Hello,

We build end-of-line palletising plants for makers of bagged goods, each one laid out for a single site. For these we need a pallet shuttle: a car on two floor rails with a driven roller deck. It takes pallets from fixed conveyors and carries them along the aisle to the wrapper. We expect to order 25 a year, track included.

A load is one 1,200 x 800 mm pallet, or two 600 x 800 mm half pallets side by side, up to 1,500 kg in all and 1.2 m high. The 1,200 mm side lies across the track. All conveyors stand on the left, with their roller tops 470 mm above the floor. The two stations are 3.8 m apart. Taking a load on, carrying it over and handing it on may last 30 s, up to forty times an hour.

The aisle is 11.5 m long. The car may be 2.1 m long and 1.7 m wide, and must weigh less than 800 kg empty so that our site hoist can lift it. Track must arrive in lengths under 3.5 m. There is no room for a fixed cabinet, and no cable may lie on the floor.

Power is 400 V three-phase, fused at 16 A, 2 kW a car, from an overhead conductor rail. The collector head runs with its middle 2.85 m above the floor and 465 mm left of the track's middle. The rail is true to 15 mm in both directions.

The aisle is fenced, and our safety controller can report whether the gate is shut. Top speed is 1 m/s with it shut and 0.25 m/s with it open. Someone may still be shut in, and the car must never press a person in its path with more than 300 N. Safety functions must reach PL d. If the mains fail the car must stop by itself, and two people must then be able to push it clear, loaded.

The air is dusty, and up to 35 °C.

The designer's answer:

**Thirty seconds, and someone in the aisle**

I allow 700 kg for the car, so 2,200 kg moves. The worst wheel load comes while a pallet leaves over the left edge: all 1,500 kg and half the car then stand on two wheels, (1,500 + 350) x 9.81 / 2 = 9.1 kN each.

The cycle and the person pull against each other. A transfer of 1,500 mm at 0.193 m/s takes 7.8 s, and there are two. Always creeping at 0.2 m/s adds 19 s for the 3.8 m, 34.6 s in all, which is too slow. At 0.99 m/s with ramps of 0.3 m/s² the run takes 7.1 s, and the sum is about 23 s.

But from 0.99 m/s a stop at 0.4 m/s² takes 0.99² / 0.8 = 1.23 m, and no bumper on a 2.1 m car gives that. Even 0.5 m/s needs 15 mm to trip, 25 of delay and 313 of ramp, or 353 mm of stroke. My nose needs 235 mm beyond its stroke to stay ahead of the cabinet, so the car would be 1,200 + 2 x 588 = 2,376 mm long.

So the car runs at 0.3 m/s at most, from which the bumper alone is enough: of its 175 mm of stroke it needs 15 + 15 + 113 = 143 mm. A radar would allow 0.99 m/s, but not for someone who steps in close ahead. One at each end still sees a person 1.9 m ahead of the bumper and brings the car down to 0.2 m/s, for a softer knock. That takes 0.05 + 0.06 = 0.11 m, and from 0.2 m/s the bumper needs 15 + 10 + 50 = 75 mm. With the gate open I hold the car to 0.2 m/s throughout.

At 0.3 m/s the run takes 13.7 s. To win some time back the deck motor runs at 60 Hz, which moves a pallet at 0.23 m/s and cuts a transfer to 6.5 s.

**Wheels, rails and grip**

Four 200 mm wheels run on a gauge of 1,220 mm. Grooves in all four would bind on any gauge error, so only the left pair is grooved and guides; the right pair is plain. A plain wheel on a round bar would be a point contact of over 2,000 MPa, so the right bar is 26 mm, milled down to 25 high, which leaves a flat 10 mm wide. Wheels are C45, turned, with hardened and ground treads. Rails are S355 bar on laser-cut strips. Sections of 2,970 mm, with bars lapping 165 mm on to the next strip, are dowelled and welded on site.

The axles are 40 mm C45. A wheel's middle stands 59 mm outside its bearing, so 9.1 kN gives 535 N m and 85 MPa. The car stands still then, far below C45's yield of 305; on the run 5.4 kN gives 51, about half its fatigue limit under a clamped ring.

Starting needs 2,200 x 0.3 + 0.02 x 2,200 x 9.81 = 1,090 N. A 1.5 kW motor gives 10.1 N m x 15 x 0.95 = 144 N m at the axle, or 1,440 N. I choose a bevel-helical reducer, since a worm would resist being pushed by hand. It sits on the front axle, held by a torque arm. Keyless clamps good for 850 N m hold the wheels.

Only that axle drives and brakes. The encoder rides on the rear one, so it measures the car even if a driven wheel slips. The spring brake alone gives 5 x 15 / 0.1 = 750 N. Should the speed limit fail, the motor could run the loaded car up to 0.99 m/s, and the brake would stop it in 1.44 m plus 0.15 m of delay. The limits therefore lie 1,610 mm before the buffers, and that sets the track's length. A ratchet lever on the rear mast lifts the brake for pushing.

**Fourteen rollers on one motor**

The 80 mm rollers stand eight chain links apart, 101.6 mm, so a half pallet that is wholly on the deck lies on at least five. One long chain along all of them would touch each sprocket with only a tooth or two. Instead, each roller has a twin sprocket, and twelve short loops pass the drive outward from the middle pair. Starting needs 1,500 x 9.81 x 0.075 x 0.04 = 44 N m; 0.37 kW through a 30:1 worm gives 2.56 x 30 x 0.72 = 55 N m, and still 46 N m at 60 Hz. Chain losses may eat that margin, but the drive's peak of 100 covers a start. The drive and its saddle slide on the rear channel to tension the chain. A cover keeps fingers out, 2.5 mm below the roller tops.

The rollers hang between two folded 5 mm channels bolted to a welded frame of 120 x 60 x 4 tube. The wheels stand 80 mm in from the channels' webs, so 7.4 kN of load at a corner bends a side tube with 590 N m, or about 15 MPa.

**Bumpers that slide past the wheels**

Each bumper rides on two hardened 20 mm rods, 479 mm either side of the middle. They run under the axles, and the hood slides in over the wheels. Self-aligning ball bushes 395 mm apart keep a push at a corner from jamming it. Two springs of 0.46 N/mm, fitted 98 mm short of their free length, give 90 N at rest, 160 N after 75 mm and 250 N at full stroke. Someone will step on the hood, so a skid hangs 1.5 mm over each rail and lands on it.

Each nose stands 410 mm out. The front one needs that to stay ahead of the cabinet, and the rear one is made from the same pieces. The end stops hold their buffers 230 mm out over the bumper, which so stays 10 mm clear until the buffers give; at 140 mm it would be pressed in by 80 before they touch.

**Cabinet, masts and cables**

The conductor rail puts the masts 465 mm left of the middle. The collector is towed by an arm on which it floats 20 mm to each side and 40 mm up. The cabinet hangs on the front mast, and the bumper leads its door by 210 mm and the keys in it by 176, just over its whole stroke. With a nose of 320 mm the keys would reach a person after 86. Under the deck the motor cables and the encoder's cable run apart, the latter in the right tray. The deck motor's cable would pass only 0.5 mm over both cut ends of its tray, so these have rubber edge strips. Four corner posts carry pull ropes across both ends, photo-eyes, and a stop bar on the right.

**Making it, and putting it together**

At 25 cars a year nothing earns a tool. Sheet is laser-cut and folded, mostly at a radius of one thickness, tube is sawn and drilled, and round parts are turned or ground from bar. This asks for snipped rib corners at the bends, and for roller holes drilled after folding because they lie close to one. Linear bushes, bearing units, gear motors and switchgear are bought.

The frame is welded and painted first. Then come the roller rails, deck drive, rollers and chains, and next the posts and portal. Axles with their bearing units are lifted in from below and get their wheels, bumpers slide in from the ends, and end plates, side plates and cabinet follow. An end plate slides off its upper screws for service.

**Against the brief**

- Load of 1,500 kg: met by the sums above; full-load test to follow. A 1.2 m load tops out at 1,670 mm, under a beam at 2,520.
- Deck height: met, 470 mm.
- Cycle: missed until the plant's conveyors are sure to match the deck's 0.23 m/s, which has to be agreed with the buyer. With them it is 13 + 13.7 + 2 = 29 s, creep and brakes included; at 0.193 m/s it would be 15.6 + 13.7 + 2 = 31 s. One second to spare is little on an estimate, so the cycle is to be timed.
- Forty loads an hour: met, with 31 s out and 14 back of the 90 each load has. Eighty stops of 99 J average 2 W in a 100 W resistor.
- Car size: met, 2,020 mm long and 1,519 wide over the screw heads.
- Aisle: met, 10.24 m over the end stops. The longest rail piece is 3,135 mm.
- No fixed cabinet, no cable on the floor: met, the cabinet rides on the car and is fed from overhead.
- Mass: met on estimate, 700 kg; to be weighed.
- Supply: met on estimate. 1,090 N at 0.3 m/s is 0.33 kW at the rail; even at 0.99 m/s it would be 1.1 kW, about 1.5 kW drawn.
- Conductor rail: met, but only just in height. The head's middle can stand from 2,831 to 2,871 mm and needs 2,835 to 2,865, so the track must be levelled to the rail within 4 mm. Sideways it floats 20 mm and needs 15, which leaves the track 5.
- Speeds: met, 0.3 and 0.2 m/s, both under their limits.
- 300 N on a person: missed by the first knock until the bumper's face has a soft pad, met by calculation for the springs. At 0.99 m/s it would be missed for someone who steps in close ahead. From 0.3 m/s the bumper alone needs 15 + 15 + 113 = 143 mm and presses with 222 N. Should the motor not brake, 750 N from the spring brake and 145 from the bumper's springs take up the 99 J in 111 mm, and 15 + 45 + 111 = 171 of the 175 mm are used, at 247 N. That stop is to be tested, and so is the first knock at 0.3 m/s, half as hard again as at 0.2. The stop's 4 mm to spare rest on estimates; if they go, the top speed must fall. The knock fails a rough sum: 33 kg of bumper against a shin of 60 N/mm gives 0.3 x √(33 x 60,000) = 420 N, so the face needs a soft pad, which isn't in the model yet.
- PL d: not shown yet. The radars are rated for it and the stop circuits have two channels; the whole, with its single brake, is to be calculated and validated.
- Mains failure: the brake closes by itself and needs 0.18 m by calculation; the stop is to be tested at full load. Past a limit there are 1.61 m, which is tight only for a car that has run up to 0.99 m/s and needs 1.59. Pushing takes 430 N plus the reducer's drag, to be tested. For two people that is open: 215 N each before the drag is near their limit, so a hand winch may be needed.
- Dust and heat: scrapers, seals and a filter fan are fitted. The cabinet runs about 15 K over the room, to be tested. At 35 °C that is 50 inside, for which inverters and power supply must still be chosen.

Weak spots remain. Someone who steps in from the side close ahead has only the bumper, not the radar, and neither softens the knock for someone who runs at the car, so the fence must stay. Rails must be dry: at a friction of 0.05 the two braked wheels of a loaded car hold only 540 N, and the 750 N brake would make them slide. Such rails already let the wheels spin at the start, so the PLC compares motor and encoder, and once they differ it holds the car to 0.2 m/s, from which it slides 81 mm. From 0.3 m/s it would slide 183, more than the bumper's stroke. This watch does not reach PL d, so it does not replace dry rails. The buyer has yet to say whether they can be kept dry and clean. If both limits fail, the car runs into the buffers. From 0.99 m/s they would stop it at about 11 m/s², and a tall load would shift or fall. At 0.3 m/s they take under a tenth of the energy, and a run into them with the tallest load must show that it stays on. For 0.99 m/s the model still lacks longer buffers or a restraint for the load.

The model that follows lacks the bumpers' soft pads and does not settle the conveyors' speed, and must not be released before the pads are in it and that speed is agreed.

design.py (build123d, millimetres) builds the pieces and their assembly, and ends with product, the parts list, where each made piece names the folder of its shop programs. Part 1 of 5:

FILE: design.py
"""Rail-guided pallet shuttle with a driven roller deck.

x runs across the track, y along the rails, z up. The car's middle stands over the origin.
"""
import math
from collections import namedtuple

from build123d import *


UP = (Align.CENTER, Align.CENTER, Align.MIN)
DOWN = (Align.CENTER, Align.CENTER, Align.MAX)
SIDES = (-1, 1)
CORNERS = [(sx, sy) for sy in SIDES for sx in SIDES]  # front left, front right, rear left, rear right

# Threads: ISO metric coarse, and the clearance hole of each
PITCH = {3: 0.5, 4: 0.7, 5: 0.8, 6: 1, 8: 1.25, 10: 1.5, 12: 1.75, 14: 2}
CLEAR = {3: 3.4, 4: 4.5, 5: 5.5, 6: 6.6, 8: 9, 10: 11, 12: 13.5}
LEAD_IN = 0.5
GROMMET_HOLE = 25
RIVET_HOLE, RIVET_HEAD, RIVET_L = 9, 11, 17  # countersunk rivet nuts M6 in the walls of tubes

# Track
GAUGE = 1220
RAIL_D = 25
FLAT_RAIL_D = 26  # the right rail is milled down to the left one's height, so that the plain wheels bear on a flat of 10
STRIP_W, STRIP_T = 40, 8
EAR_W, EAR_L, EAR_PITCH, EARS = 110, 40, 330, 9
SECTION_L = EARS * EAR_PITCH
RAIL_SECTIONS, TRACK_Y = 3, -620  # the sections of each rail, and the track's middle
BAR_LAP = EAR_PITCH / 2  # each bar runs on to the next strip's first anchors, the left ones forward and the right ones backward
DOWEL_D, DOWEL_L, DOWEL_BORE = 10, 40, 10.03  # ISO 2338; it lines up two bars within 0.1
TRACK_L = RAIL_SECTIONS * SECTION_L + 2 * (BAR_LAP + 100)  # between the end stops
ANCHOR_SPAN, ANCHOR_HOLE = 76, 12
STOP_X, STOP_W, STOP_L, STOP_H, STOP_T = 535, 190, 400, 220, 10  # end stops
STOP_ANCHORS = [(x * 70, y) for y in (60, 140, 360) for x in SIDES]
GUSSET_X, GUSSET_T, STOP_OVERHANG, BUFFER_SEAT = 35, 5, 230, 130  # two gussets hold the buffer out over the bumper
BUFFER_D, BUFFER_H, BUFFER_Z = 125, 190, 355
CAM_L, CAM_W, CAM_H, CAM_WALL = 1700, 40, 20, 3  # a limit cam trips the car 1,610 before the buffers, and lasts through their stroke
FLAG_L, FLAG_W, FLAG_H, FLAG_T, FLAG_FOOT = 120, 34, STRIP_T + CAM_H, 3, 45  # a floor flag marks each station
FLAG_ANCHOR = FLAG_L / 2 + 28
STATIONS = [TRACK_Y + s * 1900 for s in SIDES]  # the travel at which the deck lines up with a conveyor

# Body
WIDTH, LENGTH, TOP = 1500, 1200, 450
PLATE = 5  # sheet of the roller rails, covers and brackets; bent at a radius of one thickness
END_PLATE_Z, END_RETURN = 250, 100
SKIRT_Z, SKIRT_CORNER = 60, 20  # side plates
SIDE_SCREW_Y, SIDE_SCREW_Z = 545, (305, 405)
SIDE_HOLE, SIDE_SLOT, SIDE_WASHER_D, SIDE_WASHER_T = 14, 6, 28, 4  # each side screw has 2 of play all round, and 5 along the side plate
SIDE_SHIM_W, SIDE_SHIM_H, SIDE_SHIM_T = 36, 150, 3  # an end plate goes on with this much play at each side; its shims are picked to fill it
CAP_D, CAP_HOLE, CAP_Z = 100, 90, 335
RATING_W, RATING_H, RATING_X, RATING_Z = 95, 52, 292, 420

# Wheels and axles
WHEEL_D, WHEEL_W, FLANGE_D, GROOVE_R = 200, 50, 220, 13
WHEEL_HUB_D, WHEEL_BORE = 70, 40
WHEEL_CLAMP_D, WHEEL_CLAMP_L, WHEEL_CLAMP_SCREWS = 65, 20, 14  # locking assembly 40 x 65 x 20: it squeezes axle and hub for 850 N m, and pulls neither along
WHEEL_CLAMP_GRIP, WHEEL_RECESS = 0.06, WHEEL_CLAMP_L + 6  # how tight it is once drawn up; its room, with the heads of its M6 screws
AXLE_D = WHEEL_BORE - 0.04
AXLE_Y = 380
AXLE_Z = STRIP_T + RAIL_D + WHEEL_D / 2
AXLE_L = GAUGE + WHEEL_W
AXLE_KEY_W, AXLE_KEY_H, AXLE_KEY_DEEP, HUB_KEYWAY, DRIVE_KEY_L = 12, 8, 5, 23.3, 100  # DIN 6885 for a shaft of 40
SET_COLLAR_D, SET_COLLAR_L, SET_SCREW_L = 63, 18, 12  # DIN 705 A for a shaft of 40
UNIT_SIDE, UNIT_BOLTS, UNIT_FLANGE, UNIT_HUB, UNIT_H, UNIT_RING = 130, 102, 16, 36, 51.2, 51.8  # UCF208

# Chassis
BEAM_W, BEAM_H, BEAM_WALL = 60, 120, 4
FRAME_Z = 260
BEAM_Z = FRAME_Z + BEAM_H / 2
BRACKET_X, BRACKET_T = 530, 15  # the wheel brackets' outer faces
BRACKET_NOSE, BRACKET_TAIL, BRACKET_NECK = 115, 155, 25  # from the axle
BRACKET_LOW, BRACKET_BROW, BRACKET_THROAT, BRACKET_TOP = 55, 200, 232, 370  # above the floor
BRACKET_HEEL = 120  # below the axle the tail is cut back for the screws of a bumper's inner bush
AXLE_SLOT = 44
BEAM_X = BRACKET_X + BEAM_W / 2
CROSS_Y = 140
CROSS_FACE = CROSS_Y + BEAM_W / 2
WHEEL_BOSS = (GAUGE - WHEEL_W) / 2 - BRACKET_X - UNIT_H  # the hub is slid up to the bearing's inner ring, without force
PAD_W, PAD_T, PAD_VENT = 150, 12, 20
PAD_BOLTS = [(x * 52, z) for z in (-25, 25) for x in SIDES]
SCRAPER_T, SCRAPER_TONGUE, SCRAPER_GAP, SCRAPER_SCREW_Z = 10, 48, 1.5, (70, 106)
CLAMP_W, CLAMP_L, CLAMP_T = 14, 56, 3

# Roller rails
WEB_Y = 460  # the webs' inner faces
RAIL_L = WIDTH - 4 * PLATE - 2 * SIDE_SHIM_T
RAIL_FLANGE = LENGTH / 2 - PLATE - WEB_Y
RIB_T, RIB_L, RIB_CORNER, RIB_HOLE = 10, RAIL_FLANGE - PLATE, 10, 50
BUFFER_RIBS = (STOP_X - 50, STOP_X + 50)  # they back the end plate where a buffer meets it
MAST_RIB_X = -381  # the masts' feet stand over this rib and the next one to the left
RIB_X = sorted([MAST_RIB_X] + [s * x for s in SIDES for x in BUFFER_RIBS])
BLOCK_X, BLOCK_L = (RAIL_L - RIB_T) / 2, 123  # flush with the rail's cut ends
LIFT_X, LIFT_Y = 615, 560  # weld nuts M12 for four lifting eyes, which come off once the car is on its rails
DRIVER_HOLE = 20  # under each post screw
CABLE_X, CABLE_Y, CABLE_Z = (-360, -325, -290), 555, 345  # signals, travel motor and deck motor go in at the top and out through the web
TRUNK_X, ENCODER_WAY_X, TRUNK_Z = -100, 455, 308  # signal trunk and encoder cable leave the web far from the motors' cables
BOWDEN_X = -325  # the brake's release cable passes through the rear rail
EYE_CABLE_X, SIGNAL_X = 700, 420  # the same for the cables from the posts

# Rollers: bearings 6203, chain 08B-1
ROLLERS, ROLLER_D, ROLLER_WALL, ROLLER_Z = 14, 80, 3, 430
CHAIN_PITCH, CHAIN_ROLLER, CHAIN_INSIDE, CHAIN_PLATE_H = 12.7, 8.51, 7.75, 11.8
ROLLER_PITCH = 8 * CHAIN_PITCH
ROLLER_X = [(k - (ROLLERS - 1) / 2) * ROLLER_PITCH for k in range(ROLLERS)]
DECK_Z = ROLLER_Z + ROLLER_D / 2
ROLLER_SHIM_W, ROLLER_SHIM_T = 22, 2  # a roller is laid in with this much play; its shim is picked to fill it
ROLLER_Y = ROLLER_SHIM_T / 2  # the axles butt on the rear rail
ROLLER_AXLE_END = WEB_Y - ROLLER_Y
ROLLER_END, ROLLER_HOLE = ROLLER_AXLE_END - 5, 10.5
BEARING_BORE, BEARING_D, BEARING_W = 17, 40, 12
SEAT_D, SEAT_SHOULDER = BEARING_D - 0.02, 34  # N7
HUB_COLLAR, HUB_SPIGOT = 3, 17
SPIGOT_D = ROLLER_D - 2 * ROLLER_WALL - 0.4  # for drawn tube to EN 10305-1, whose bore is within 0.35
ROLLER_AXLE_D = BEARING_BORE - 0.04
CLIP_GROOVE_D, CLIP_GROOVE_W = 16.2, 1.1  # DIN 471, 17 x 1
CLIP_AT = ROLLER_END + 0.5  # end float for a tube that is sawn and welded
TEETH, TOOTH_W, TIP_D, SPROCKET_NECK = 14, 7.2, 61.8, 42  # chain and cover stay under the rollers' tops
SPROCKET_BOSS_D, SPROCKET_BOSS_L = 48, 14  # round the bearing
TOOTH_TAPER, TAPER_D = 1.5, 50
PITCH_D = CHAIN_PITCH / math.sin(math.pi / TEETH)
ROWS = (23, 43)  # outer and inner row of teeth, from the roller's end
ROW_Y = [ROLLER_Y + ROLLER_END - row for row in ROWS]
SPROCKET_L = 57  # from the roller's end to the collar
TUBE_L = 2 * ROLLER_END - SPROCKET_L - 2 * HUB_COLLAR
COVER_T, COVER_Z, COVER_W, COVER_LIP, COVER_FOOT, COVER_FOOT_L = 1.5, DECK_Z - 2.5, 60, 82, 40, 780
COVER_L, COVER_BACK, COVER_GAP = WIDTH - 90, 1, 3  # its gaps to the rail's web and round the sprockets' necks
COVER_TOP_L, COVER_RAMP = 1340, 30  # beyond the top each end slopes down, so that a pallet cannot catch on it
COVER_SCREWS = [(x, 25) for x in (-305, 0, 305)]

# Brake motors, IEC frames with B14 flange
Motor = namedtuple("Motor", "flange spigot shaft d body length box_out box box_z brake_d brake_l core_d core_l")
FRAME_71 = Motor(105, 70, 14, 138, 158, 250, 112, 94, 92, 87, 36, 66, 70)
FRAME_90 = Motor(140, 95, 24, 174, 213, 325, 134, 98, 105, 128, 48, 80, 100)

# The travel brake's hand release: a ratchet lever on the rear mast pulls the brake's own lever by a Bowden cable
RELEASE_D, RELEASE_L, RELEASE_AT, ABUTMENT_AT = 10, 140, 245, 300  # the brake's lever: from the motor's axis, and from its flange; the sheath's seat
RELEASE_PIN, RELEASE_PLAY, BOWDEN, BOWDEN_BEND = 8, 0.1, 6, 80
HANDLE_Z, HANDLE_X, HANDLE_OUT = 900, 16, 36  # the ratchet lever's pivot: above the floor, beside the case's screws, and from the mast
HANDLE_L, HANDLE_W, HANDLE_T, HANDLE_DRUM, HANDLE_SWING = 170, 16, 8, 13, 90  # it draws 20 of cable

# Travel drive
TRAVEL_X, TRAVEL_RATIO = -340, 15
BEVEL_FACE, BEVEL_SHAFT, BEVEL_BOLTS, BEVEL_MOTOR, BEVEL_RISE = 75, 83, 115, 145, 10
ARM_T, ARM_RING, ARM_BORE, ARM_EYE = 10, 140, 90, 50
ARM_X = TRAVEL_X + BEVEL_FACE + ARM_T / 2
PIN_OUT, PIN_Z = 35, 310  # from the cross beam's face; above the floor
PIN_AT = (AXLE_Y - CROSS_FACE - PIN_OUT, PIN_Z - AXLE_Z)
ARM_BUSH_D, ARM_BUSH_L, ARM_BUSH_PRESS = 25, 24, 0.6
ARM_SHIM_D, ARM_SHIM_T = 18, 1  # the bush is lifted in between its lugs with this much play; a shim ring is picked to fill it
ARM_PIN_HOLE = 12.1  # in bush and shim ring
LUG_T, LUG_BASE, LUG_R = 8, 70, 22

# Travel encoder, on the idle axle, which neither drives nor brakes
ENCODER_D, ENCODER_L, ENCODER_HUB_L, ENCODER_SOCKET = 100, 54, 72, (80, 0, 30)
TETHER_AT, TETHER_T, TETHER_SPACER = (85, 50), 2, 65  # its tether's bolt in the wheel bracket: toward the car's middle, and up
ENCODER_X = BRACKET_X - BRACKET_T - TETHER_SPACER

# Deck drive
DECK_RATIO = 30
DRIVE_Z = ROLLER_Z - math.sqrt((10 * CHAIN_PITCH) ** 2 - (ROLLER_PITCH / 2) ** 2)  # ten pitches from each middle roller
WORM_CENTRES, WORM_FACE, WORM_SHAFT, WORM_SPIGOT, WORM_BOLTS, WORM_MOTOR = 63, 53, 56, 80, 95, 95
SADDLE_W, SADDLE_DEEP, SADDLE_FOOT, SADDLE_H = 180, 70, 52, 112
DRIVE_Y = WEB_Y - SADDLE_DEEP - WORM_FACE
SADDLE_BOLTS = [(x * 120, z) for z in (0, 38) for x in SIDES]  # from the drive's axis
TAKE_UP = 8
TENSION_W, TENSION_LOW, TENSION_HIGH, TENSION_FOOT, JACK_Y = 280, 32, 70, 52, 36
OIL_HOLE, OIL_Z = 50, 28
DECK_BORE, DECK_COLLAR_D = 25, 34
DECK_SHAFT_D = DECK_BORE - 0.02
DECK_KEY_W, DECK_KEY_H, DECK_KEY_DEEP, DECK_KEYWAY = 8, 7, 4, 15.8  # DIN 6885 for a shaft of 25
MOTOR_SPROCKET_HUB, MOTOR_SPROCKET_L = 41, 28
SPROCKET_FACE = ROW_Y[0] + TOOTH_W / 2 - DRIVE_Y  # from the reducer's middle
DECK_SHOULDER = SPROCKET_FACE - MOTOR_SPROCKET_L
DECK_KEYS = [(0, 50), (SPROCKET_FACE - MOTOR_SPROCKET_L / 2, 20)]  # middle and length
DECK_WASHER_D, DECK_WASHER_T = 36, 4

# Bumpers
NOSE, NOSE_LOW, NOSE_HIGH, HOOD_SLOPE = 410, 60, 181, 9  # the front bumper leads the keys in the cabinet's door by more than its stroke
NOSE_Y = LENGTH / 2 + NOSE
BUMPER_W = WIDTH - 2 * PLATE - 6  # it slides in between the side plates
BUMPER_T, BUMPER_FLANGE, HOOD_T, HOOD_L = 3, 50, 2, 425
CHEEK_L = NOSE + 5
CHEEK_X = [-(BUMPER_W - BUMPER_T) / 2, -200, 200, (BUMPER_W - BUMPER_T) / 2]  # the inner two are ribs
STAY_AT, STAY_H, STAY_T = 330, 25, 5  # a flat bar across, so far up the hood, lets it bear a person
SKID_Y, SKID_GAP = 95, 1.5  # a skid is set this far over each rail, and lands on it when someone steps on the hood
SKID_M, SKID_STUD, SKID_D, SKID_H = 10, 40, 40, 14  # levelling foot
SKID_LEG_Z, SKID_LEG_OUT, SKID_LEG_W, SKID_LEG_L = 8, 27, 46, 122  # the foot of its leg, and the skid's place on it from the web
STROKE = 175
ROD_Z, ROD_D, ROD_BORE = 88, 20, 20.03  # hardened shaft, h6, and its seats in socket and collar
GUIDE_L, GUIDE_H, GUIDE_T = 495, 66, 10
GUIDE_Y = LENGTH / 2 + 60  # its outer end reaches out under the hood
GUIDE_BOLTS = (190, 370)  # from the guide's outer end
SHIM_L, SHIM_H, SHIM_T = 44, 46, 1  # changed for a thinner or thicker one until the rods of a bumper slide freely
# With 1,000 N anywhere on the hood, a bush bears 1,700 N at most and tilts under 0.5 degrees, and a rod bears 135 MPa
BUSH_W, BUSH_L, BUSH_H, BUSH_AXIS, BUSH_D, BUSH_SPAN, BUSH_THREAD = 60, 45, 50, 25, 32, 45, 18  # housed self-aligning linear ball bush 20 x 32 x 45
BUSH_END = 440  # of the inner bush, from the guide's outer end
BUSH_AT = (BUSH_L / 2, BUSH_END - BUSH_L / 2)
BUSH_SCREWS = [(y, s * BUSH_SPAN / 2) for y in BUSH_AT for s in SIDES]
GUIDE_BACK = BUSH_AXIS + GUIDE_T  # from the rod
ROD_X = BRACKET_X - BRACKET_T - SHIM_T - GUIDE_BACK
RING_D, RING_BORE, RING_T = 36, 20.5, 10  # it keeps the spring off the inner bush's seal
CUSHION_D, CUSHION_BORE, CUSHION_L, CUSHION_GIVE = 40, 21, 30, 22  # it takes a rod's 15 J of return in 14 mm with 3 kN
SOCKET_D, SOCKET_DEEP = 40, 50
SOCKET_L = NOSE_Y - GUIDE_Y - BUMPER_T - STROKE
BULKHEAD_W, BULKHEAD_Y = 160, 44  # a second wall round each socket, behind the face
COLLAR_D, COLLAR_L, CROSS_PIN, SOCKET_PIN = 45, 18, 5, 18  # the switch, of range 5, has the tail collar at 2.5 and the bare rod at 15
COLLAR_AT = BUSH_L + CUSHION_L  # the collar between cushion and spring, from the guide's outer end
GUIDE_PUNCH = COLLAR_AT + COLLAR_L / 2  # a punch reaches its pin through the guide
GUIDE_SWITCH = BUSH_END + CUSHION_GIVE + COLLAR_L / 2  # the switch looks at a second collar on the rod's tail, which bears no load
ROD_L = SOCKET_DEEP + STROKE + GUIDE_SWITCH + COLLAR_L / 2 + 1
ROD_PINS = (SOCKET_DEEP - SOCKET_PIN, SOCKET_DEEP + STROKE + GUIDE_PUNCH, SOCKET_DEEP + STROKE + GUIDE_SWITCH)
SPRING_D, SPRING_WIRE, SPRING_COILS, SPRING_FREE = 27, 2.2, 34, 390  # a bumper's two give 105 N as it trips and 250 N at full stroke
RING_AT = BUSH_END - BUSH_L - RING_T
SPRING_L = RING_AT - COLLAR_AT - COLLAR_L

# Safety radars: one looks along the track through the plastic cap of each end plate, and slows the car before its bumper meets anyone
RADAR_W, RADAR_H, RADAR_D = 100, 70, 40
RADAR_FIELD = 1900  # ahead of the bumper's face, and as wide as the car
RADAR_RECESS, RADAR_Z = 18, 320  # its face is clear of the cap's fingers, and an oil can's spout passes over it to the drive chain
RADAR_Y = LENGTH / 2 - RADAR_RECESS - RADAR_D
RADAR_SCREW_X, RADAR_PEG_X, RADAR_PEG_HOLE, RADAR_PEG_PLAY, RADAR_PEG_L = 63, 35, 5, 0.3, 4
RADAR_PLUG = (RADAR_W / 2 + 35, 20, RADAR_D / 2)
RADAR_PLATE_W, RADAR_PLATE_H = 150, RADAR_Z + RADAR_H / 2 - FRAME_Z - PLATE
RADAR_WAY_X = (170, 270)  # in the rear rail the leads lie low past radar and saddle bolts, and rise between these

# Corner posts
POST, POST_WALL, POST_TOP, POST_CAP_T = 60, 3, 1130, 3
POST_X, POST_Y = (WIDTH - POST) / 2, WEB_Y + POST / 2
FOOT_T, FOOT_L = 12, 350
FOOT_Z = TOP + FOOT_T
FOOT_SCREWS = (8, 80, 160, 300)  # from the post inward
POST_L = POST_TOP - POST_CAP_T - FOOT_Z
BRACE_H, BRACE_W, BRACE_WALL, BRACE_ANGLE, BRACE_RUN = 50, 30, 2, 43, 208  # the run is that of its middle line
BRACE_L = BRACE_RUN / math.cos(math.radians(BRACE_ANGLE))
STOP_BAR_W, STOP_BAR_H, STOP_BAR_X, STOP_BAR_Z = 20, 60, POST_X + 18, 515  # its face lies behind the post eye's beam
SLEEVE_D = 14  # round each bolt through a post, and round the rope through a mast
ROPE_Z, ROPE_OUT = 1114, 15
ROPE_Y = POST_Y + POST / 2 + ROPE_OUT
TENSIONER_L, ROPE_SWITCH_L, ROPE_GRIP = 240, 120, 22
EYE_Z, EYE_BOLT_Z, EYE_HOLE = 600, 680, 20
REFLECTOR_W, REFLECTOR_H, REFLECTOR_T, REFLECTOR_SCREW = 58, 80, 8, 28

# Masts
MAST, MAST_WALL, MAST_X = 80, 3, -465
MAST_TOP = 2600
MAST_Y = (LENGTH - MAST) / 2
MAST_L = MAST_TOP - MAST / 2 - FOOT_Z
MAST_FOOT_L = 170
MAST_BOLTS = [(x * 63, y * 19) for y in SIDES for x in SIDES]
MAST_HOLES_Z, MAST_HOLE_D = (1940, 2020), 8
COLLECTOR_Y, FEED_Y, BEACON_Y, LINK_Y, LUG_SPAN = -200, -440, 120, 420, 100  # on the portal beam
DRAW_Y = MAST_Y - 5  # a plugged hole over each mast, to draw the cables round the corner
STOP_BUTTON_Z, WIRE_HOLE = 1300, 12

# Cabinet
CABINET_W, CABINET_H, CABINET_D, CABINET_Z, CABINET_T, CABINET_LIP = 385, 555, 179, 550, 1.5, 22
CARRIER_T, CARRIER_SPINE, CARRIER_ARM = 8, 110, 44
BACK_Y = -LENGTH / 2 - CARRIER_T
DOOR_D, DOOR_GAP = 12, 1
DOOR_Y = BACK_Y - CABINET_D - DOOR_GAP - DOOR_D
CABINET_MID = CABINET_Z + CABINET_H / 2
LOCKS = [(143, 185), (143, -185)]  # from the door's middle
KEY_SWITCH_AT, BUTTON_AT = (-54, -88), (41, -88)
KEY_OUT = 34  # the keys in switch and lower lock stand so far out of the door
LOCK_HOLE, LOCK_FLATS, BUTTON_HOLE = 22.5, 20.2, 22.3  # quarter-turn lock; IEC 60947-5-1 panel hole
HINGE_D, HINGE_PIN, HINGE_L, HINGE_Z = 12, 6, 48, 215
HINGE_AT = (MAST_X - (CABINET_W + HINGE_D) / 2, BACK_Y - CABINET_D - DOOR_GAP / 2)
ROOF_PLUG_HOLE, ROOF_PLUG_AT = 42, (33, -92)
GLAND_HOLE, FLOOR_GLANDS = 20.2, [(150, -127), (165, -92), (30, -42), (85, -42)]  # M20: travel motor, deck motor, encoder, signal trunk
FEED_Z, SIGNAL_Z = 1082, 1047  # entries from the mast
PANEL_W, PANEL_H, PANEL_T, PANEL_Z, STAND_OFF = 336, 440, 2, 810, 18  # mounting plate
PANEL_BOLTS = [(x * 154, z * 204) for z in SIDES for x in SIDES]
STUD_HOLE, CARRIER_STUD_X, CARRIER_STUD_L, PANEL_STUD_L = 11, 115, 16, 30  # weld studs M8: the cabinet hangs on the carrier's, the plate on the cabinet's
PANEL_Y = BACK_Y - CABINET_T - STAND_OFF - PANEL_T
DIN_L, DIN_Z, DIN_SCREW_X = 284, (985, 818, 646), 132  # EN 60715 rail 35 x 7.5; the inverters have 50 free above and below
VENT, FAN_AT, OUTLET_AT = 92, (-50, -115), (-95, 200)  # filter fan in the floor, outlet in the left side
GASKET, GASKET_FREE = 1, 1.5  # foam under fan, outlet and roof plug: squeezed, and free
EARTH_AT = (-120, -235)  # from the middle of the door
RESISTOR_X, RESISTOR_W, RESISTOR_L, RESISTOR_D, RESISTOR_BASE = -122, 70, 190, 56, 3  # in the open, behind the cabinet
RESISTOR_SPAN, RESISTOR_ARM, RESISTOR_GLAND_Z = 220, 30, 1062
RESISTOR_GLAND_X = (RESISTOR_X, RESISTOR_X + 38)  # for its element, and for its thermal switch

# Switchgear: width, height, depth, poles; then its place on a rail
Device = namedtuple("Device", "w h d poles x row")
CONTACTOR = Device(45, 90, 80, 4, -70, 0)
SECOND_CONTACTOR = CONTACTOR._replace(x=-118)
DRIVE_BREAKER = Device(54, 90, 70, 3, 58, 0)
ISOLATOR = Device(54, 90, 70, 3, 0, 0)
EARTH_BLOCK = Device(12, 60, 56, 2, -37, 0)
CONTROL_BREAKER = Device(36, 90, 70, 2, 108, 0)
TRAVEL_INVERTER = Device(72, 144, 135, 6, -106, 1)
BRAKE_RELAY = Device(36, 100, 65, 4, -39, 1)
DECK_INVERTER = Device(72, 144, 100, 6, 28, 1)
SUPPLY = Device(40, 144, 110, 4, 100, 1)
FIELD_FUSE = Device(8, 90, 70, 1, 134, 1)
PLC = Device(110, 100, 75, 14, -85, 2)
SAFETY_RELAY = Device(68, 100, 100, 12, 7, 2)
TERMINALS = Device(96, 60, 56, 16, 92, 2)

# Sensors and cable ways under the deck
SENSOR_D, SENSOR_OUT, SENSOR_TAIL, EYE_OUT, EYE_TAIL = 18, 15, 48, 70, 26  # M18 x 1 barrels
SENSOR_X, SENSOR_W, SENSOR_FOOT, SENSOR_GAP = 355, 140, 190, 5
SENSOR_LOW = FLAG_H + SENSOR_GAP + SENSOR_OUT - PLATE
SENSOR_Y = 125  # from the cross beam's face
SENSOR_TRACK = 45
SENSORS = [(-SENSOR_TRACK, SENSOR_Y + k * 40) for k in (-1, 0, 1)] + [(SENSOR_TRACK, SENSOR_Y + s * 30) for s in SIDES]  # three over the flags, two over the cams
CAM_AT = (SENSOR_X + SENSOR_TRACK - GAUGE / 2, -CROSS_FACE - SENSOR_Y)  # from the middle of each end section of the right rail
SENSOR_SCREWS = [(x * 50, z * 25) for z in SIDES for x in SIDES]
LOAD_EYE_X, LOAD_EYE_Z, LOAD_EYE_W = 5 * ROLLER_PITCH, 315, 60  # one looks up between two rollers under each pallet
LOAD_EYE_OUT = BRACKET_X - LOAD_EYE_X  # from the side beam
LOAD_EYE_SCREWS = [(x * 19, 35) for x in SIDES]
BOX_X, BOX_L, BOX_H, BOX_D, BOX_PLUG = 105, 250, 70, 36, 30
BOX_SCREW_X = BOX_L / 2 + 10
SOCKETS = [((k - 3.5) * 30, z) for k in range(8) for z in (-22, 8)]
TRAY_X, TRAY_L, TRAY_W, TRAY_H, TRAY_T, TRAY_FLANGE, TRAY_LIP = (-170, 470), 336, 44, 32, 1.5, 26, 20
TRAY_SCREW_X = -TRAY_W / 2 - 14
EDGE_L, EDGE_GRIP, EDGE_T = 36, 6, 1.5  # rubber strips over the cut ends of the left tray's floor

# The load
PALLET_W, PALLET_L, PALLET_H = 600, 800, 140
PALLET_X = (-320, 282)
BAG_H, LAYERS, BAG_LONG, BAG_WIDE, BAG_SETTLE = 62, 15, 340, 220, 4
STACK_X = (-290, 282)
TRANSFER = 1500

# Travel from the place drawn until an end plate meets the buffers
FREE_RUN = TRACK_L / 2 - STOP_OVERHANG - BUFFER_H - LENGTH / 2
FRONT_END, REAR_END = TRACK_Y - FREE_RUN, TRACK_Y + FREE_RUN


# ---------------------------------------------------------------- sketches and features that recur


def folded(points, t, r=None):
    """Section of a folded sheet: one face runs through the points, and the metal lies to its left."""
    r = r or t
    near = [Vector(p) for p in points]
    ways = [(b - a).normalized() for a, b in zip(near, near[1:])]
    lefts = [Vector(-w.Y, w.X) for w in ways]
    far = [p + (a + b) * t / (1 + a.dot(b)) for p, a, b in zip(near, lefts[:1] + lefts, lefts + lefts[-1:])]
    with BuildSketch() as section:
        Polygon(*near, *far[::-1], align=None)
        for p, q, a, b in zip(near[1:], far[1:], ways, ways[1:]):
            inner, outer = (q, p) if a.cross(b).Z > 0 else (p, q)
            fillet(section.vertices().sort_by_distance(outer)[0], r + t)
            fillet(section.vertices().sort_by_distance(inner)[0], r)
    return section.sketch


def hollow_section(w, h, wall):
    """Cold-formed hollow section, EN 10219."""
    with BuildSketch() as section:
        RectangleRounded(w, h, 2 * wall)
        RectangleRounded(w - 2 * wall, h - 2 * wall, wall, mode=Mode.SUBTRACT)
    return section.sketch


def half_section(points):
    """Half the section of a round piece, from (radius, z) points, to revolve about z."""
    with BuildSketch(Plane.XZ) as section:
        Polygon(*points, align=None)
    return section.sketch


def pilot_depth(d, depth):
    return depth + 3 * PITCH[d]


def tapped_hole(d, depth):
    """A blind tapped hole down from z = 0, with its pilot."""
    core, floor = (d - PITCH[d]) / 2, pilot_depth(d, depth)
    with BuildPart() as hole:
        revolve(half_section([(0, 0), (0, -floor - 0.6 * core), (core, -floor), (core, -depth), (d / 2, -depth), (d / 2, 0)]), Axis.Z)
    return hole.part


REAM_STOCK, REAM_PAST = 0.25, 1.5  # on the diameter; the pilot goes so far past the pin's end


def pilot_for(d):
    return round(d) - REAM_STOCK


def reamed_hole(d, depth):
    """A blind reamed hole down from z = 0, for a pin that goes in so deep."""
    r, pilot, floor = d / 2, pilot_for(d) / 2, -depth - REAM_PAST
    with BuildPart() as hole:
        revolve(half_section([(0, 0), (0, floor - 0.6 * pilot), (pilot, floor), (pilot, floor + LEAD_IN), (r, floor + LEAD_IN), (r, -LEAD_IN), (r + LEAD_IN, 0)]), Axis.Z)
    return hole.part


def rivet_hole(wall):
    """The countersunk hole of a rivet nut, down from z = 0."""
    r, head = RIVET_HOLE / 2, RIVET_HEAD / 2
    with BuildPart() as hole:
        revolve(half_section([(0, 0), (0, -wall), (r, -wall), (r, r - head), (head, 0)]), Axis.Z)
    return hole.part


def facing(origin, way, across=None):
    """A place whose z points along way."""
    return Location(Plane(origin, x_dir=across or ((0, 1, 0) if way[0] else (1, 0, 0)), z_dir=way))


def on_circle(d, count=4, start=45):
    return [tuple(Vector(d / 2, 0).rotate(Axis.Z, start + k * 360 / count))[:2] for k in range(count)]


def taper_between(big, small, length):
    """The four points at which two common tangents touch circles of these radii, length apart along x."""
    lean = math.asin((big - small) / length)
    x, y = math.sin(lean), math.cos(lean)
    return [(big * x, -big * y), (length + small * x, -small * y), (length + small * x, small * y), (big * x, big * y)]


# ---------------------------------------------------------------- track

EAR_Y = [(k - (EARS - 1) / 2) * EAR_PITCH for k in range(EARS)]
STRIP_ANCHORS = [(x * ANCHOR_SPAN / 2, y) for y in EAR_Y for x in SIDES]
BAR_ENDS = [facing((0, s * SECTION_L / 2, 0), (0, s, 0)) for s in SIDES]


def make_rail_strip():
    with BuildPart() as strip:
        with BuildSketch():
            Rectangle(STRIP_W, SECTION_L)
            with GridLocations(0, EAR_PITCH, 1, EARS):
                RectangleRounded(EAR_W, EAR_L, 6)
            with Locations(STRIP_ANCHORS):
                Circle(ANCHOR_HOLE / 2, mode=Mode.SUBTRACT)
        extrude(amount=STRIP_T)
    return strip.part


def make_cam_strip():
    """An end strip of the right rail: five of its ears run on under the limit cam, which so keeps its place and height to the rail"""
    x, middle = CAM_AT
    with BuildPart() as strip:
        add(make_rail_strip())
        with BuildSketch():
            with Locations([(0, y) for y in EAR_Y if abs(y - middle) < CAM_L / 2]):
                RectangleRounded(CAM_W / 2 + STRIP_T - x, EAR_L, 6, align=(Align.MAX, Align.CENTER))
            with Locations(STRIP_ANCHORS):
                Circle(ANCHOR_HOLE / 2, mode=Mode.SUBTRACT)
        extrude(amount=STRIP_T)
    return strip.part


def make_limit_cam():
    with BuildPart() as cam:
        extrude(Plane.XZ * hollow_section(CAM_W, CAM_H, CAM_WALL), CAM_L / 2, both=True)
    return cam.part


def make_rail_bar():
    with BuildPart() as bar:
        with BuildSketch(Plane.XZ):
            Circle(RAIL_D / 2)
        extrude(amount=SECTION_L / 2, both=True)
        with Locations(BAR_ENDS):
            add(reamed_hole(DOWEL_BORE, DOWEL_L / 2), mode=Mode.SUBTRACT)
    return bar.part


def make_flat_rail_bar():
    with BuildPart() as bar:
        with BuildSketch(Plane.XZ):
            Circle(FLAT_RAIL_D / 2)
            with Locations((0, RAIL_D - FLAT_RAIL_D / 2)):
                Rectangle(FLAT_RAIL_D, FLAT_RAIL_D, align=(Align.CENTER, Align.MIN), mode=Mode.SUBTRACT)
        extrude(amount=SECTION_L / 2, both=True)
        with Locations(BAR_ENDS):
            add(reamed_hole(DOWEL_BORE, DOWEL_L / 2), mode=Mode.SUBTRACT)
    return bar.part


def make_end_stop():
    """The car comes from -y. As the buffers give, the upright pushes the bumper in, but never to the end of its stroke."""
    with BuildPart() as stop:
        extrude(Plane.YZ * folded([(0, STOP_H), (0, 0), (STOP_L, 0)], STOP_T, 1.2 * STOP_T), STOP_W / 2, both=True)
        with Locations(STOP_ANCHORS):
            Cylinder(ANCHOR_HOLE / 2, STOP_T, align=UP, mode=Mode.SUBTRACT)
    return stop.part


def make_stop_gusset():
    t, snipe, head, heel = STOP_T, 1.5 * STOP_T, STOP_T - STOP_OVERHANG, STOP_L - STOP_T
    low, high = BUFFER_Z - BUFFER_SEAT / 2, BUFFER_Z + BUFFER_SEAT / 2
    with BuildPart() as gusset:
        with BuildSketch(Plane.YZ):
            Polygon((t + snipe, t), (heel, t), (heel, 2 * t), (t, high), (head, high), (head, low), (t, STOP_H + t), (t, t + snipe), align=None)
        extrude(amount=GUSSET_T / 2, both=True)
    return gusset.part


def make_buffer_plate():
    with BuildPart() as plate:
        with BuildSketch():
            RectangleRounded(BUFFER_SEAT, BUFFER_SEAT, STOP_T)
            Circle(CLEAR[12] / 2, mode=Mode.SUBTRACT)
        extrude(amount=-STOP_T)
    return plate.part


def make_floor_flag():
    y, toe, z = FLAG_L / 2 - FLAG_T, FLAG_L / 2 + FLAG_FOOT, FLAG_H - FLAG_T
    with BuildPart() as flag:
        extrude(Plane.YZ * folded([(-toe, 0), (-y, 0), (-y, z), (y, z), (y, 0), (toe, 0)], FLAG_T), FLAG_W / 2, both=True)
        with Locations((0, -FLAG_ANCHOR), (0, FLAG_ANCHOR)):
            Cylinder(ANCHOR_HOLE / 2, FLAG_T, align=UP, mode=Mode.SUBTRACT)
    return flag.part


# ---------------------------------------------------------------- chassis

SIDE_BEAM_L = 2 * (WEB_Y - PAD_T)
TRAY_SCREWS = [x + TRAY_SCREW_X for x in TRAY_X]
FRONT_FACE_SCREWS = [(SENSOR_X + x, z) for x, z in SENSOR_SCREWS] + [(BOX_X + s * BOX_SCREW_X, 20) for s in SIDES]
SIDE_BEAM_SCREWS = [(y, LOAD_EYE_Z + z - BEAM_Z) for y, z in LOAD_EYE_SCREWS]


def make_side_beam():
    """Its -x wall faces the car's middle."""
    with BuildPart() as beam:
        extrude(Plane.XZ * hollow_section(BEAM_W, BEAM_H, BEAM_WALL), SIDE_BEAM_L / 2, both=True)
        with Locations([facing((-BEAM_W / 2, y, z), (-1, 0, 0)) for y, z in SIDE_BEAM_SCREWS]):
            add(rivet_hole(BEAM_WALL), mode=Mode.SUBTRACT)
    return beam.part


def make_rear_cross_beam():
    with BuildPart() as beam:
        extrude(Plane.YZ * hollow_section(BEAM_W, BEAM_H, BEAM_WALL), BRACKET_X, both=True)
        with Locations([facing((x, 0, -BEAM_H / 2), (0, 0, -1)) for x in TRAY_SCREWS]):
            add(rivet_hole(BEAM_WALL), mode=Mode.SUBTRACT)
    return beam.part


def make_front_cross_beam():
    with BuildPart() as beam:
        add(make_rear_cross_beam())
        with Locations([facing((x, -BEAM_W / 2, z), (0, -1, 0)) for x, z in FRONT_FACE_SCREWS]):
            add(rivet_hole(BEAM_WALL), mode=Mode.SUBTRACT)
    return beam.part


def make_end_pad():
    with BuildPart() as pad:
        with BuildSketch(Plane.XZ):
            RectangleRounded(PAD_W, BEAM_H, 8)
            Circle(PAD_VENT / 2, mode=Mode.SUBTRACT)
            with Locations(PAD_BOLTS):
                Circle(12 / 2, mode=Mode.SUBTRACT)  # M12
        extrude(amount=PAD_T / 2, both=True)
    return pad.part


BRACKET_GUIDE_BOLTS = [(AXLE_Y - GUIDE_Y + y, ROD_Z - AXLE_Z) for y in GUIDE_BOLTS]
SCRAPER_THREAD = 18


def make_wheel_bracket():
    """Its throat lets the bumper's hood slide in above the wheel."""
    with BuildPart() as bracket:
        with BuildSketch(Plane.YZ) as outline:
            with Locations((0, -AXLE_Z)):
                Polygon((-BRACKET_NOSE, BRACKET_LOW), (BRACKET_HEEL, BRACKET_LOW), (BRACKET_HEEL, AXLE_Z), (BRACKET_TAIL, BRACKET_BROW),
                        (BRACKET_TAIL, BRACKET_TOP), (-BRACKET_NECK, BRACKET_TOP), (-BRACKET_NECK, BRACKET_THROAT), (-BRACKET_NOSE, BRACKET_BROW), align=None)
            fillet(outline.vertices(), 8)
            Circle(AXLE_SLOT / 2, mode=Mode.SUBTRACT)
            Rectangle(AXLE_SLOT, AXLE_Z, align=(Align.CENTER, Align.MAX), mode=Mode.SUBTRACT)  # the axle is lifted in from below
            with GridLocations(UNIT_BOLTS, UNIT_BOLTS, 2, 2):
                Circle(14 / 2, mode=Mode.SUBTRACT)  # M14, for a UCF208
            with Locations(BRACKET_GUIDE_BOLTS):
                Circle(CLEAR[10] / 2, mode=Mode.SUBTRACT)
            with Locations(TETHER_AT):
                Circle(8 / 2, mode=Mode.SUBTRACT)  # M8, for the encoder's tether
        extrude(amount=BRACKET_T / 2, both=True)
        with Locations([facing((0, -BRACKET_NOSE, z - AXLE_Z), (0, -1, 0)) for z in SCRAPER_SCREW_Z]):
            add(tapped_hole(6, SCRAPER_THREAD), mode=Mode.SUBTRACT)
    return bracket.part


def make_torque_lug():
    with BuildPart() as lug:
        with BuildSketch(Plane.YZ):
            Circle(LUG_R)
            Polygon((0, -LUG_R), (PIN_OUT, -LUG_BASE / 2), (PIN_OUT, LUG_BASE / 2), (0, LUG_R), align=None)
            Circle(12.5 / 2, mode=Mode.SUBTRACT)
        extrude(amount=LUG_T / 2, both=True)
    return lug.part


POST_SCREW_X = [s * (POST_X - x) for s in SIDES for x in FOOT_SCREWS]
WEB_WAYS = {-1: [(x, CABLE_Z) for x in (*CABLE_X[1:], -SIGNAL_X, SIGNAL_X)] + [(TRUNK_X, TRUNK_Z), (ENCODER_WAY_X, TRUNK_Z)],
            1: [(SIGNAL_X, CABLE_Z), (BOWDEN_X, CABLE_Z)]}  # grommets of the front and the rear rail
TOP_WAYS = {-1: (*CABLE_X, -EYE_CABLE_X, EYE_CABLE_X), 1: (-EYE_CABLE_X, BOWDEN_X)}


def roller_rail(side):
    """A folded channel with its web's inner face on y = 0 and its top on z = 0; the flanges point along side."""
    depth = TOP - FRAME_Z
    line = [(side * RAIL_FLANGE, 0), (0, 0), (0, -depth), (side * RAIL_FLANGE, -depth)][::side]
    web = Plane((0, 0, -TOP), x_dir=(1, 0, 0), z_dir=(0, -1, 0))
    with BuildPart() as rail:
        extrude(Plane.YZ * folded(line, PLATE), RAIL_L / 2, both=True)
        fillet(rail.edges().filter_by(Axis.Z).group_by(Axis.Y)[::side][-1], PLATE + 1)  # clear of the end plate's bends
        with BuildSketch(web):
            with Locations([(x, ROLLER_Z) for x in ROLLER_X]):
                Circle(ROLLER_HOLE / 2)
            with Locations((-BEAM_X, BEAM_Z), (BEAM_X, BEAM_Z)), Locations(PAD_BOLTS):
                Circle(CLEAR[12] / 2)
            with Locations(WEB_WAYS[side]):
                Circle(GROMMET_HOLE / 2)
        extrude(amount=PLATE, both=True, mode=Mode.SUBTRACT)
        with BuildSketch(Plane((0, -side * WEB_Y, 0), x_dir=(1, 0, 0), z_dir=(0, 0, 1))):
            with Locations([(x, side * POST_Y) for x in POST_SCREW_X]):
                Circle(CLEAR[10] / 2)
            with Locations((MAST_X, side * MAST_Y)), Locations(MAST_BOLTS):
                Circle(CLEAR[12] / 2)
            with Locations([(s * LIFT_X, side * LIFT_Y) for s in SIDES]):
                Circle(CLEAR[12] / 2)
            with Locations([(x, side * CABLE_Y) for x in TOP_WAYS[side]]):
                Circle(GROMMET_HOLE / 2)
        extrude(amount=-PLATE, mode=Mode.SUBTRACT)
        with Locations([(x, side * (POST_Y - WEB_Y), -depth) for x in POST_SCREW_X]):
            Cylinder(DRIVER_HOLE / 2, PLATE, align=UP, mode=Mode.SUBTRACT)
    return rail.part


def make_front_rail():
    return roller_rail(-1)


def make_rear_rail():
    with BuildPart() as rail:
        add(roller_rail(1))
        with BuildSketch(Plane.XZ):
            with Locations((0, DRIVE_Z - TOP)):
                with Locations(SADDLE_BOLTS):
                    SlotCenterToCenter(2 * TAKE_UP, CLEAR[8], rotation=90)  # the deck drive slides in these
                with Locations((0, OIL_Z)):
                    Circle(OIL_HOLE / 2)
        extrude(amount=-PLATE, mode=Mode.SUBTRACT)
        with Locations(COVER_SCREWS):
            Cylinder(5 / 2, PLATE, align=DOWN, mode=Mode.SUBTRACT)  # M5
        with Locations((0, PLATE + JACK_Y, FRAME_Z - TOP)):
            Cylinder(CLEAR[8] / 2, PLATE, align=UP, mode=Mode.SUBTRACT)
    return rail.part


RIB_Z = (TOP + FRAME_Z) / 2

def rib_outline(length):
    """It fills a roller rail's channel, and clears the bends."""
    with BuildSketch() as outline:
        Rectangle(length, TOP - FRAME_Z - 2 * PLATE, align=(Align.MIN, Align.CENTER))
        chamfer(outline.vertices().group_by(Axis.X)[0], RIB_CORNER)
    return outline.sketch


def make_rail_rib():
    with BuildPart() as rib:
        extrude(Plane.YZ * rib_outline(RIB_L), RIB_T / 2, both=True)
        with Locations(facing((0, CABLE_Y - 15 - WEB_Y - PLATE, CABLE_Z - RIB_Z), (1, 0, 0))):
            Cylinder(RIB_HOLE / 2, RIB_T, mode=Mode.SUBTRACT)
    return rib.part


def make_rail_block():
    with BuildPart() as block:
        extrude(Plane.YZ * rib_outline(BLOCK_L), RIB_T / 2, both=True)
        with Locations([facing((0, SIDE_SCREW_Y - WEB_Y - PLATE, z - RIB_Z), (1, 0, 0)) for z in SIDE_SCREW_Z]):
            Cylinder(10 / 2, RIB_T, mode=Mode.SUBTRACT)  # M10
    return block.part


def make_end_plate():
    """It slides on and off the upper screws, which stay in and hold the side plates; the lower screws lock it."""
    x = WIDTH / 2 - PLATE
    with BuildPart() as plate:
        extrude(folded([(-x, END_RETURN), (-x, 0), (x, 0), (x, END_RETURN)], PLATE), END_PLATE_Z - TOP)
        with Locations(facing((0, 0, CAP_Z - TOP), (0, 1, 0))):
            Cylinder(CAP_HOLE / 2, PLATE, align=UP, mode=Mode.SUBTRACT)
        with BuildSketch(Plane.YZ):
            with Locations([(LENGTH / 2 - SIDE_SCREW_Y, z - TOP) for z in SIDE_SCREW_Z]):
                Circle(SIDE_HOLE / 2)
            with Locations((LENGTH / 2 - SIDE_SCREW_Y, max(SIDE_SCREW_Z) - TOP)):
                Rectangle(END_RETURN, SIDE_HOLE, align=(Align.MIN, Align.CENTER))
        extrude(amount=WIDTH / 2, both=True, mode=Mode.SUBTRACT)
    return plate.part


def make_side_plate():
    with BuildPart() as plate:
        with BuildSketch(Plane.YZ) as outline:
            Rectangle(LENGTH, TOP - SKIRT_Z, align=(Align.CENTER, Align.MAX))
            fillet(outline.vertices().group_by(Axis.Y)[0], SKIRT_CORNER)
            fillet(outline.vertices().group_by(Axis.Y)[-1], 2)
            with Locations([(s * SIDE_SCREW_Y, z - TOP) for s in SIDES for z in SIDE_SCREW_Z]):
                SlotCenterToCenter(SIDE_SLOT, SIDE_HOLE, mode=Mode.SUBTRACT)
        extrude(amount=PLATE / 2, both=True)
    return plate.part


def make_rating_plate():
    with BuildPart() as plate:
        with BuildSketch():
            RectangleRounded(RATING_W, RATING_H, 3)
        extrude(amount=1)
    return plate.part


# ---------------------------------------------------------------- travel gear

KEYWAY_FLOOR = WHEEL_BORE / 2 - AXLE_KEY_DEEP
SHAFT_CHAMFER = 0.4


def make_idle_axle():
    with BuildPart() as shaft:
        Cylinder(AXLE_D / 2, AXLE_L, rotation=(0, 90, 0))
        chamfer(shaft.edges().filter_by(GeomType.CIRCLE), SHAFT_CHAMFER)
    return shaft.part


def make_drive_axle():
    with BuildPart() as shaft:
        add(make_idle_axle())
        with BuildSketch(Plane.XY.offset(KEYWAY_FLOOR)):
            with Locations((TRAVEL_X, 0)):
                SlotOverall(DRIVE_KEY_L, AXLE_KEY_W)
        extrude(amount=AXLE_KEY_H, mode=Mode.SUBTRACT)
    return shaft.part


WHEEL_CHAMFER, BORE_CHAMFER = 2, 1


def wheel_bore(stock=0):
    """From the outer face to the boss: the seat of the locking assembly, and the bore that centres the wheel. stock is left for the grinder."""
    seat, bore, c, face = WHEEL_CLAMP_D / 2, WHEEL_BORE / 2, BORE_CHAMFER, WHEEL_W / 2
    floor, back = face - WHEEL_RECESS, -face - WHEEL_BOSS
    return [(seat + c, face), (seat - stock, face - c - stock), (seat - stock, floor), (bore - stock, floor), (bore - stock, back + c + stock), (bore + c, back)]


def wheel(d):
    """The hub's boss points to -z."""
    with BuildPart() as blank:
        Cylinder(d / 2, WHEEL_W)
        chamfer(blank.edges().filter_by(GeomType.CIRCLE), WHEEL_CHAMFER)
        with Locations((0, 0, -WHEEL_W / 2)):
            Cylinder(WHEEL_HUB_D / 2, WHEEL_BOSS, align=DOWN)
        revolve(half_section([(0, WHEEL_W / 2), *wheel_bore(), (0, -WHEEL_W / 2 - WHEEL_BOSS)]), Axis.Z, mode=Mode.SUBTRACT)
    return blank.part


def make_plain_wheel():
    return wheel(WHEEL_D)


def make_grooved_wheel():
    with BuildPart() as grooved:
        add(wheel(FLANGE_D))
        Torus(WHEEL_D / 2 + GROOVE_R, GROOVE_R, mode=Mode.SUBTRACT)
    return grooved.part


def make_torque_arm():
    reach = Vector(PIN_AT)
    with BuildPart() as arm:
        with BuildSketch(Plane.YZ):
            Circle(ARM_RING / 2)
            with Locations(PIN_AT):
                Circle(ARM_EYE / 2)
            with Locations(Rot(0, 0, math.degrees(math.atan2(reach.Y, reach.X)))):
                Polygon(*taper_between(ARM_RING / 2, ARM_EYE / 2, reach.length), align=None)
            Circle(ARM_BORE / 2, mode=Mode.SUBTRACT)
            with Locations(on_circle(BEVEL_BOLTS)):
                Circle(CLEAR[10] / 2, mode=Mode.SUBTRACT)
            with Locations(PIN_AT):
                Circle(ARM_BUSH_D / 2, mode=Mode.SUBTRACT)
        extrude(amount=ARM_T / 2, both=True)
    return arm.part


def scraper_blade(edge):
    """Its origin is the middle of the rail."""
    rail_z, screw_x = STRIP_T + RAIL_D / 2, BRACKET_X - BRACKET_T / 2 - GAUGE / 2
    heel, toe = screw_x - CLAMP_W / 2, SCRAPER_TONGUE / 2
    low, high = SCRAPER_SCREW_Z[0] - 14 - rail_z, SCRAPER_SCREW_Z[1] + 14 - rail_z
    with BuildPart() as blade:
        with BuildSketch(Plane.XZ) as outline:
            Polygon((heel, low), (-toe, low), (-toe, edge), (toe, edge), (toe, low + 20), (-toe, high), (heel, high), align=None)
            fillet(outline.vertices(), 4)
            with Locations([(screw_x, z - rail_z) for z in SCRAPER_SCREW_Z]):
                Circle(CLEAR[6] / 2, mode=Mode.SUBTRACT)
        extrude(amount=SCRAPER_T / 2, both=True)
    return blade.part


def make_scraper():
    """A fork round the left rail, which guides the car."""
    with BuildPart() as scraper:
        add(scraper_blade(3))
        Cylinder(RAIL_D / 2 + SCRAPER_GAP, SCRAPER_T, rotation=(90, 0, 0), mode=Mode.SUBTRACT)
    return scraper.part


def make_flat_scraper():
    """A straight edge over the right rail, so that it floats across it with the plain wheels."""
    return scraper_blade(RAIL_D / 2 + SCRAPER_GAP)


def make_scraper_clamp():
    with BuildPart() as clamp:
        with BuildSketch():
            RectangleRounded(CLAMP_W, CLAMP_L, 4)
            with GridLocations(0, SCRAPER_SCREW_Z[1] - SCRAPER_SCREW_Z[0], 1, 2):
                Circle(CLEAR[6] / 2, mode=Mode.SUBTRACT)
        extrude(amount=CLAMP_T)
    return clamp.part


# ---------------------------------------------------------------- roller deck

ROLLER_THREAD, DECK_THREAD = 25, 20


def make_roller_tube():
    with BuildPart() as tube:
        with BuildSketch():
            Circle(ROLLER_D / 2)
            Circle(ROLLER_D / 2 - ROLLER_WALL, mode=Mode.SUBTRACT)
        extrude(amount=TUBE_L)
    return tube.part


def hub_bore(length):
    """From the far end of a roller's hub to its mouth: the bore, and the seat of a 6203."""
    r = SEAT_D / 2
    return [(SEAT_SHOULDER / 2, -length), (SEAT_SHOULDER / 2, -BEARING_W), (r, -BEARING_W), (r, -LEAD_IN), (r + LEAD_IN, 0)]


def hub_spigot(at):
    """The collar that the tube is welded to, and the spigot that centres it."""
    r, end = SPIGOT_D / 2, at - HUB_COLLAR - HUB_SPIGOT
    return [(ROLLER_D / 2 - LEAD_IN, at), (ROLLER_D / 2, at - LEAD_IN), (ROLLER_D / 2, at - HUB_COLLAR), (r, at - HUB_COLLAR), (r, end + 1), (r - 1, end)]


def make_roller_hub():
    with BuildPart() as hub:
        revolve(half_section(hub_bore(HUB_COLLAR + HUB_SPIGOT) + hub_spigot(0)), Axis.Z)
    return hub.part


def tooth_row(z):
    """The turned blank of one row of teeth, from its upper face to its lower."""
    half = TOOTH_W / 2
    return [(TAPER_D / 2, z + half), (TIP_D / 2, z + half - TOOTH_TAPER), (TIP_D / 2, z - half + TOOTH_TAPER), (TAPER_D / 2, z - half)]


def tooth_gap():
    """The gap between two teeth, on +x: a roller's seat and two flanks to ISO 606."""
    seat, flank = 0.505 * CHAIN_ROLLER, 0.12 * CHAIN_ROLLER * (TEETH + 2)
    centre, way = Vector(PITCH_D / 2, 0), Vector(-1, 0).rotate(Axis.Z, 45 / TEETH - 70)
    start, pivot = centre + way * seat, centre + way * (seat + flank)
    middle, tip = [pivot - way.rotate(Axis.Z, turn) * flank for turn in (9, 18)]
    flip = lambda p: (p.X, -p.Y)
    with BuildSketch() as gap:
        with BuildLine():
            ThreePointArc(tip, middle, start)
            ThreePointArc(start, (PITCH_D / 2 - seat, 0), flip(start))
            ThreePointArc(flip(start), flip(middle), flip(tip))
            Line(flip(tip), tip)
        make_face()
    return gap.sketch


def tooth_gaps():
    with BuildSketch() as gaps:
        with PolarLocations(0, TEETH):
            add(tooth_gap())
    return gaps.sketch


def make_twin_sprocket():
    boss, neck, half = SPROCKET_BOSS_D / 2, SPROCKET_NECK / 2, TOOTH_W / 2
    rows = [p for z in ROWS for p in [(neck, half - z), *tooth_row(-z), (neck, -half - z)]]
    outside = [(boss - LEAD_IN, 0), (boss, -LEAD_IN), (boss, -SPROCKET_BOSS_L), (neck, -SPROCKET_BOSS_L), *rows, (neck, -SPROCKET_L), *hub_spigot(-SPROCKET_L)]
    with BuildPart() as sprocket:
        revolve(half_section(hub_bore(SPROCKET_L + HUB_COLLAR + HUB_SPIGOT) + outside), Axis.Z)
        extrude(tooth_gaps(), max(ROWS) + TOOTH_W, dir=(0, 0, -1), mode=Mode.SUBTRACT)
    return sprocket.part


def roller_axle_profile():
    r, groove = ROLLER_AXLE_D / 2, CLIP_GROOVE_D / 2
    end = [(r, CLIP_AT), (groove, CLIP_AT), (groove, CLIP_AT + CLIP_GROOVE_W), (r, CLIP_AT + CLIP_GROOVE_W), (r, ROLLER_AXLE_END - SHAFT_CHAMFER), (r - SHAFT_CHAMFER, ROLLER_AXLE_END)]
    return [(x, -z) for x, z in end[::-1]] + end


def make_roller_axle():
    with BuildPart() as shaft:
        revolve(half_section([(0, -ROLLER_AXLE_END), *roller_axle_profile(), (0, ROLLER_AXLE_END)]), Axis.Z)
        with Locations([facing((0, 0, s * ROLLER_AXLE_END), (0, 0, s)) for s in SIDES]):
            add(tapped_hole(10, ROLLER_THREAD), mode=Mode.SUBTRACT)
    return shaft.part


def shim(w, h, t, hang=0):
    """It hangs on an M10 screw along x, so far above its middle, and lifts out once that is slack."""
    with BuildPart() as plate:
        with BuildSketch(Plane.YZ):
            RectangleRounded(w, h, 2)
            with Locations((0, hang)):
                Circle(CLEAR[10] / 2, mode=Mode.SUBTRACT)
                Rectangle(CLEAR[10], h, align=(Align.CENTER, Align.MAX), mode=Mode.SUBTRACT)
        extrude(amount=t / 2, both=True)
    return plate.part


SIDE_SHIM_Z = sum(SIDE_SCREW_Z) / 2


def make_side_shim():
    return shim(SIDE_SHIM_W, SIDE_SHIM_H, SIDE_SHIM_T, max(SIDE_SCREW_Z) - SIDE_SHIM_Z)


def make_roller_shim():
    return shim(ROLLER_SHIM_W, ROLLER_SHIM_W, ROLLER_SHIM_T)


DECK_SHAFT_ENDS = (0.5 - WORM_SHAFT, SPROCKET_FACE - 0.5)
DECK_KEYWAY_FLOOR = DECK_BORE / 2 - DECK_KEY_DEEP


def make_deck_shaft():
    low, high = DECK_SHAFT_ENDS
    with BuildPart() as shaft:
        with Locations((0, 0, low)):
            Cylinder(DECK_SHAFT_D / 2, high - low, align=UP)
        chamfer(shaft.edges().filter_by(GeomType.CIRCLE), BORE_CHAMFER)
        with Locations((0, 0, WORM_SHAFT)):
            Cylinder(DECK_COLLAR_D / 2, DECK_SHOULDER - WORM_SHAFT, align=UP)
        with BuildSketch(Plane.YZ.offset(DECK_KEYWAY_FLOOR)):
            for z, length in DECK_KEYS:
                with Locations((0, z)):
                    SlotOverall(length, DECK_KEY_W, rotation=90)
        extrude(amount=DECK_KEY_H, mode=Mode.SUBTRACT)
        with Locations(facing((0, 0, low), (0, 0, -1)), (0, 0, high)):
            add(tapped_hole(8, DECK_THREAD), mode=Mode.SUBTRACT)
    return shaft.part


def make_deck_washer():
    with BuildPart() as washer:
        Cylinder(DECK_WASHER_D / 2, DECK_WASHER_T, align=UP)
        chamfer(washer.faces().sort_by(Axis.Z)[-1].edges(), 1)
        Cylinder(CLEAR[8] / 2, DECK_WASHER_T, align=UP, mode=Mode.SUBTRACT)
    return washer.part


def make_drive_saddle():
    """It carries the deck reducer on its crown, y = 0, and bridges the motor sprocket."""
    x, toe, y = SADDLE_W / 2, SADDLE_W / 2 + SADDLE_FOOT, SADDLE_DEEP - PLATE
    with BuildPart() as saddle:
        extrude(folded([(-toe, y), (-x, y), (-x, 0), (x, 0), (x, y), (toe, y)], PLATE), SADDLE_H / 2, both=True)
        with BuildSketch(Plane.XZ):
            Circle(WORM_SPIGOT / 2 + 0.25)
            with Locations(on_circle(WORM_BOLTS) + SADDLE_BOLTS):
                Circle(CLEAR[8] / 2)
        extrude(amount=-SADDLE_DEEP, mode=Mode.SUBTRACT)
    return saddle.part


def make_tension_plate():
    """The jack screw, never tightened, draws it and the saddle down until the chain has no slack; the saddle's bolts then hold both."""
    with BuildPart() as plate:
        extrude(Plane.YZ * folded([(0, TENSION_HIGH), (0, -TENSION_LOW), (TENSION_FOOT, -TENSION_LOW)], PLATE), TENSION_W / 2, both=True)
        with BuildSketch(Plane.XZ):
            with Locations(SADDLE_BOLTS):
                Circle(CLEAR[8] / 2)
            with Locations((0, OIL_Z)):
                Circle(OIL_HOLE / 2)
        extrude(amount=-PLATE, mode=Mode.SUBTRACT)
        with Locations((0, JACK_Y, -TENSION_LOW)):
            Cylinder(CLEAR[8] / 2, PLATE, align=UP, mode=Mode.SUBTRACT)
    return plate.part


COVER_HIGH = COVER_Z - TOP - COVER_T  # inside, above the rail
COVER_LOW = COVER_Z - TOP - COVER_LIP
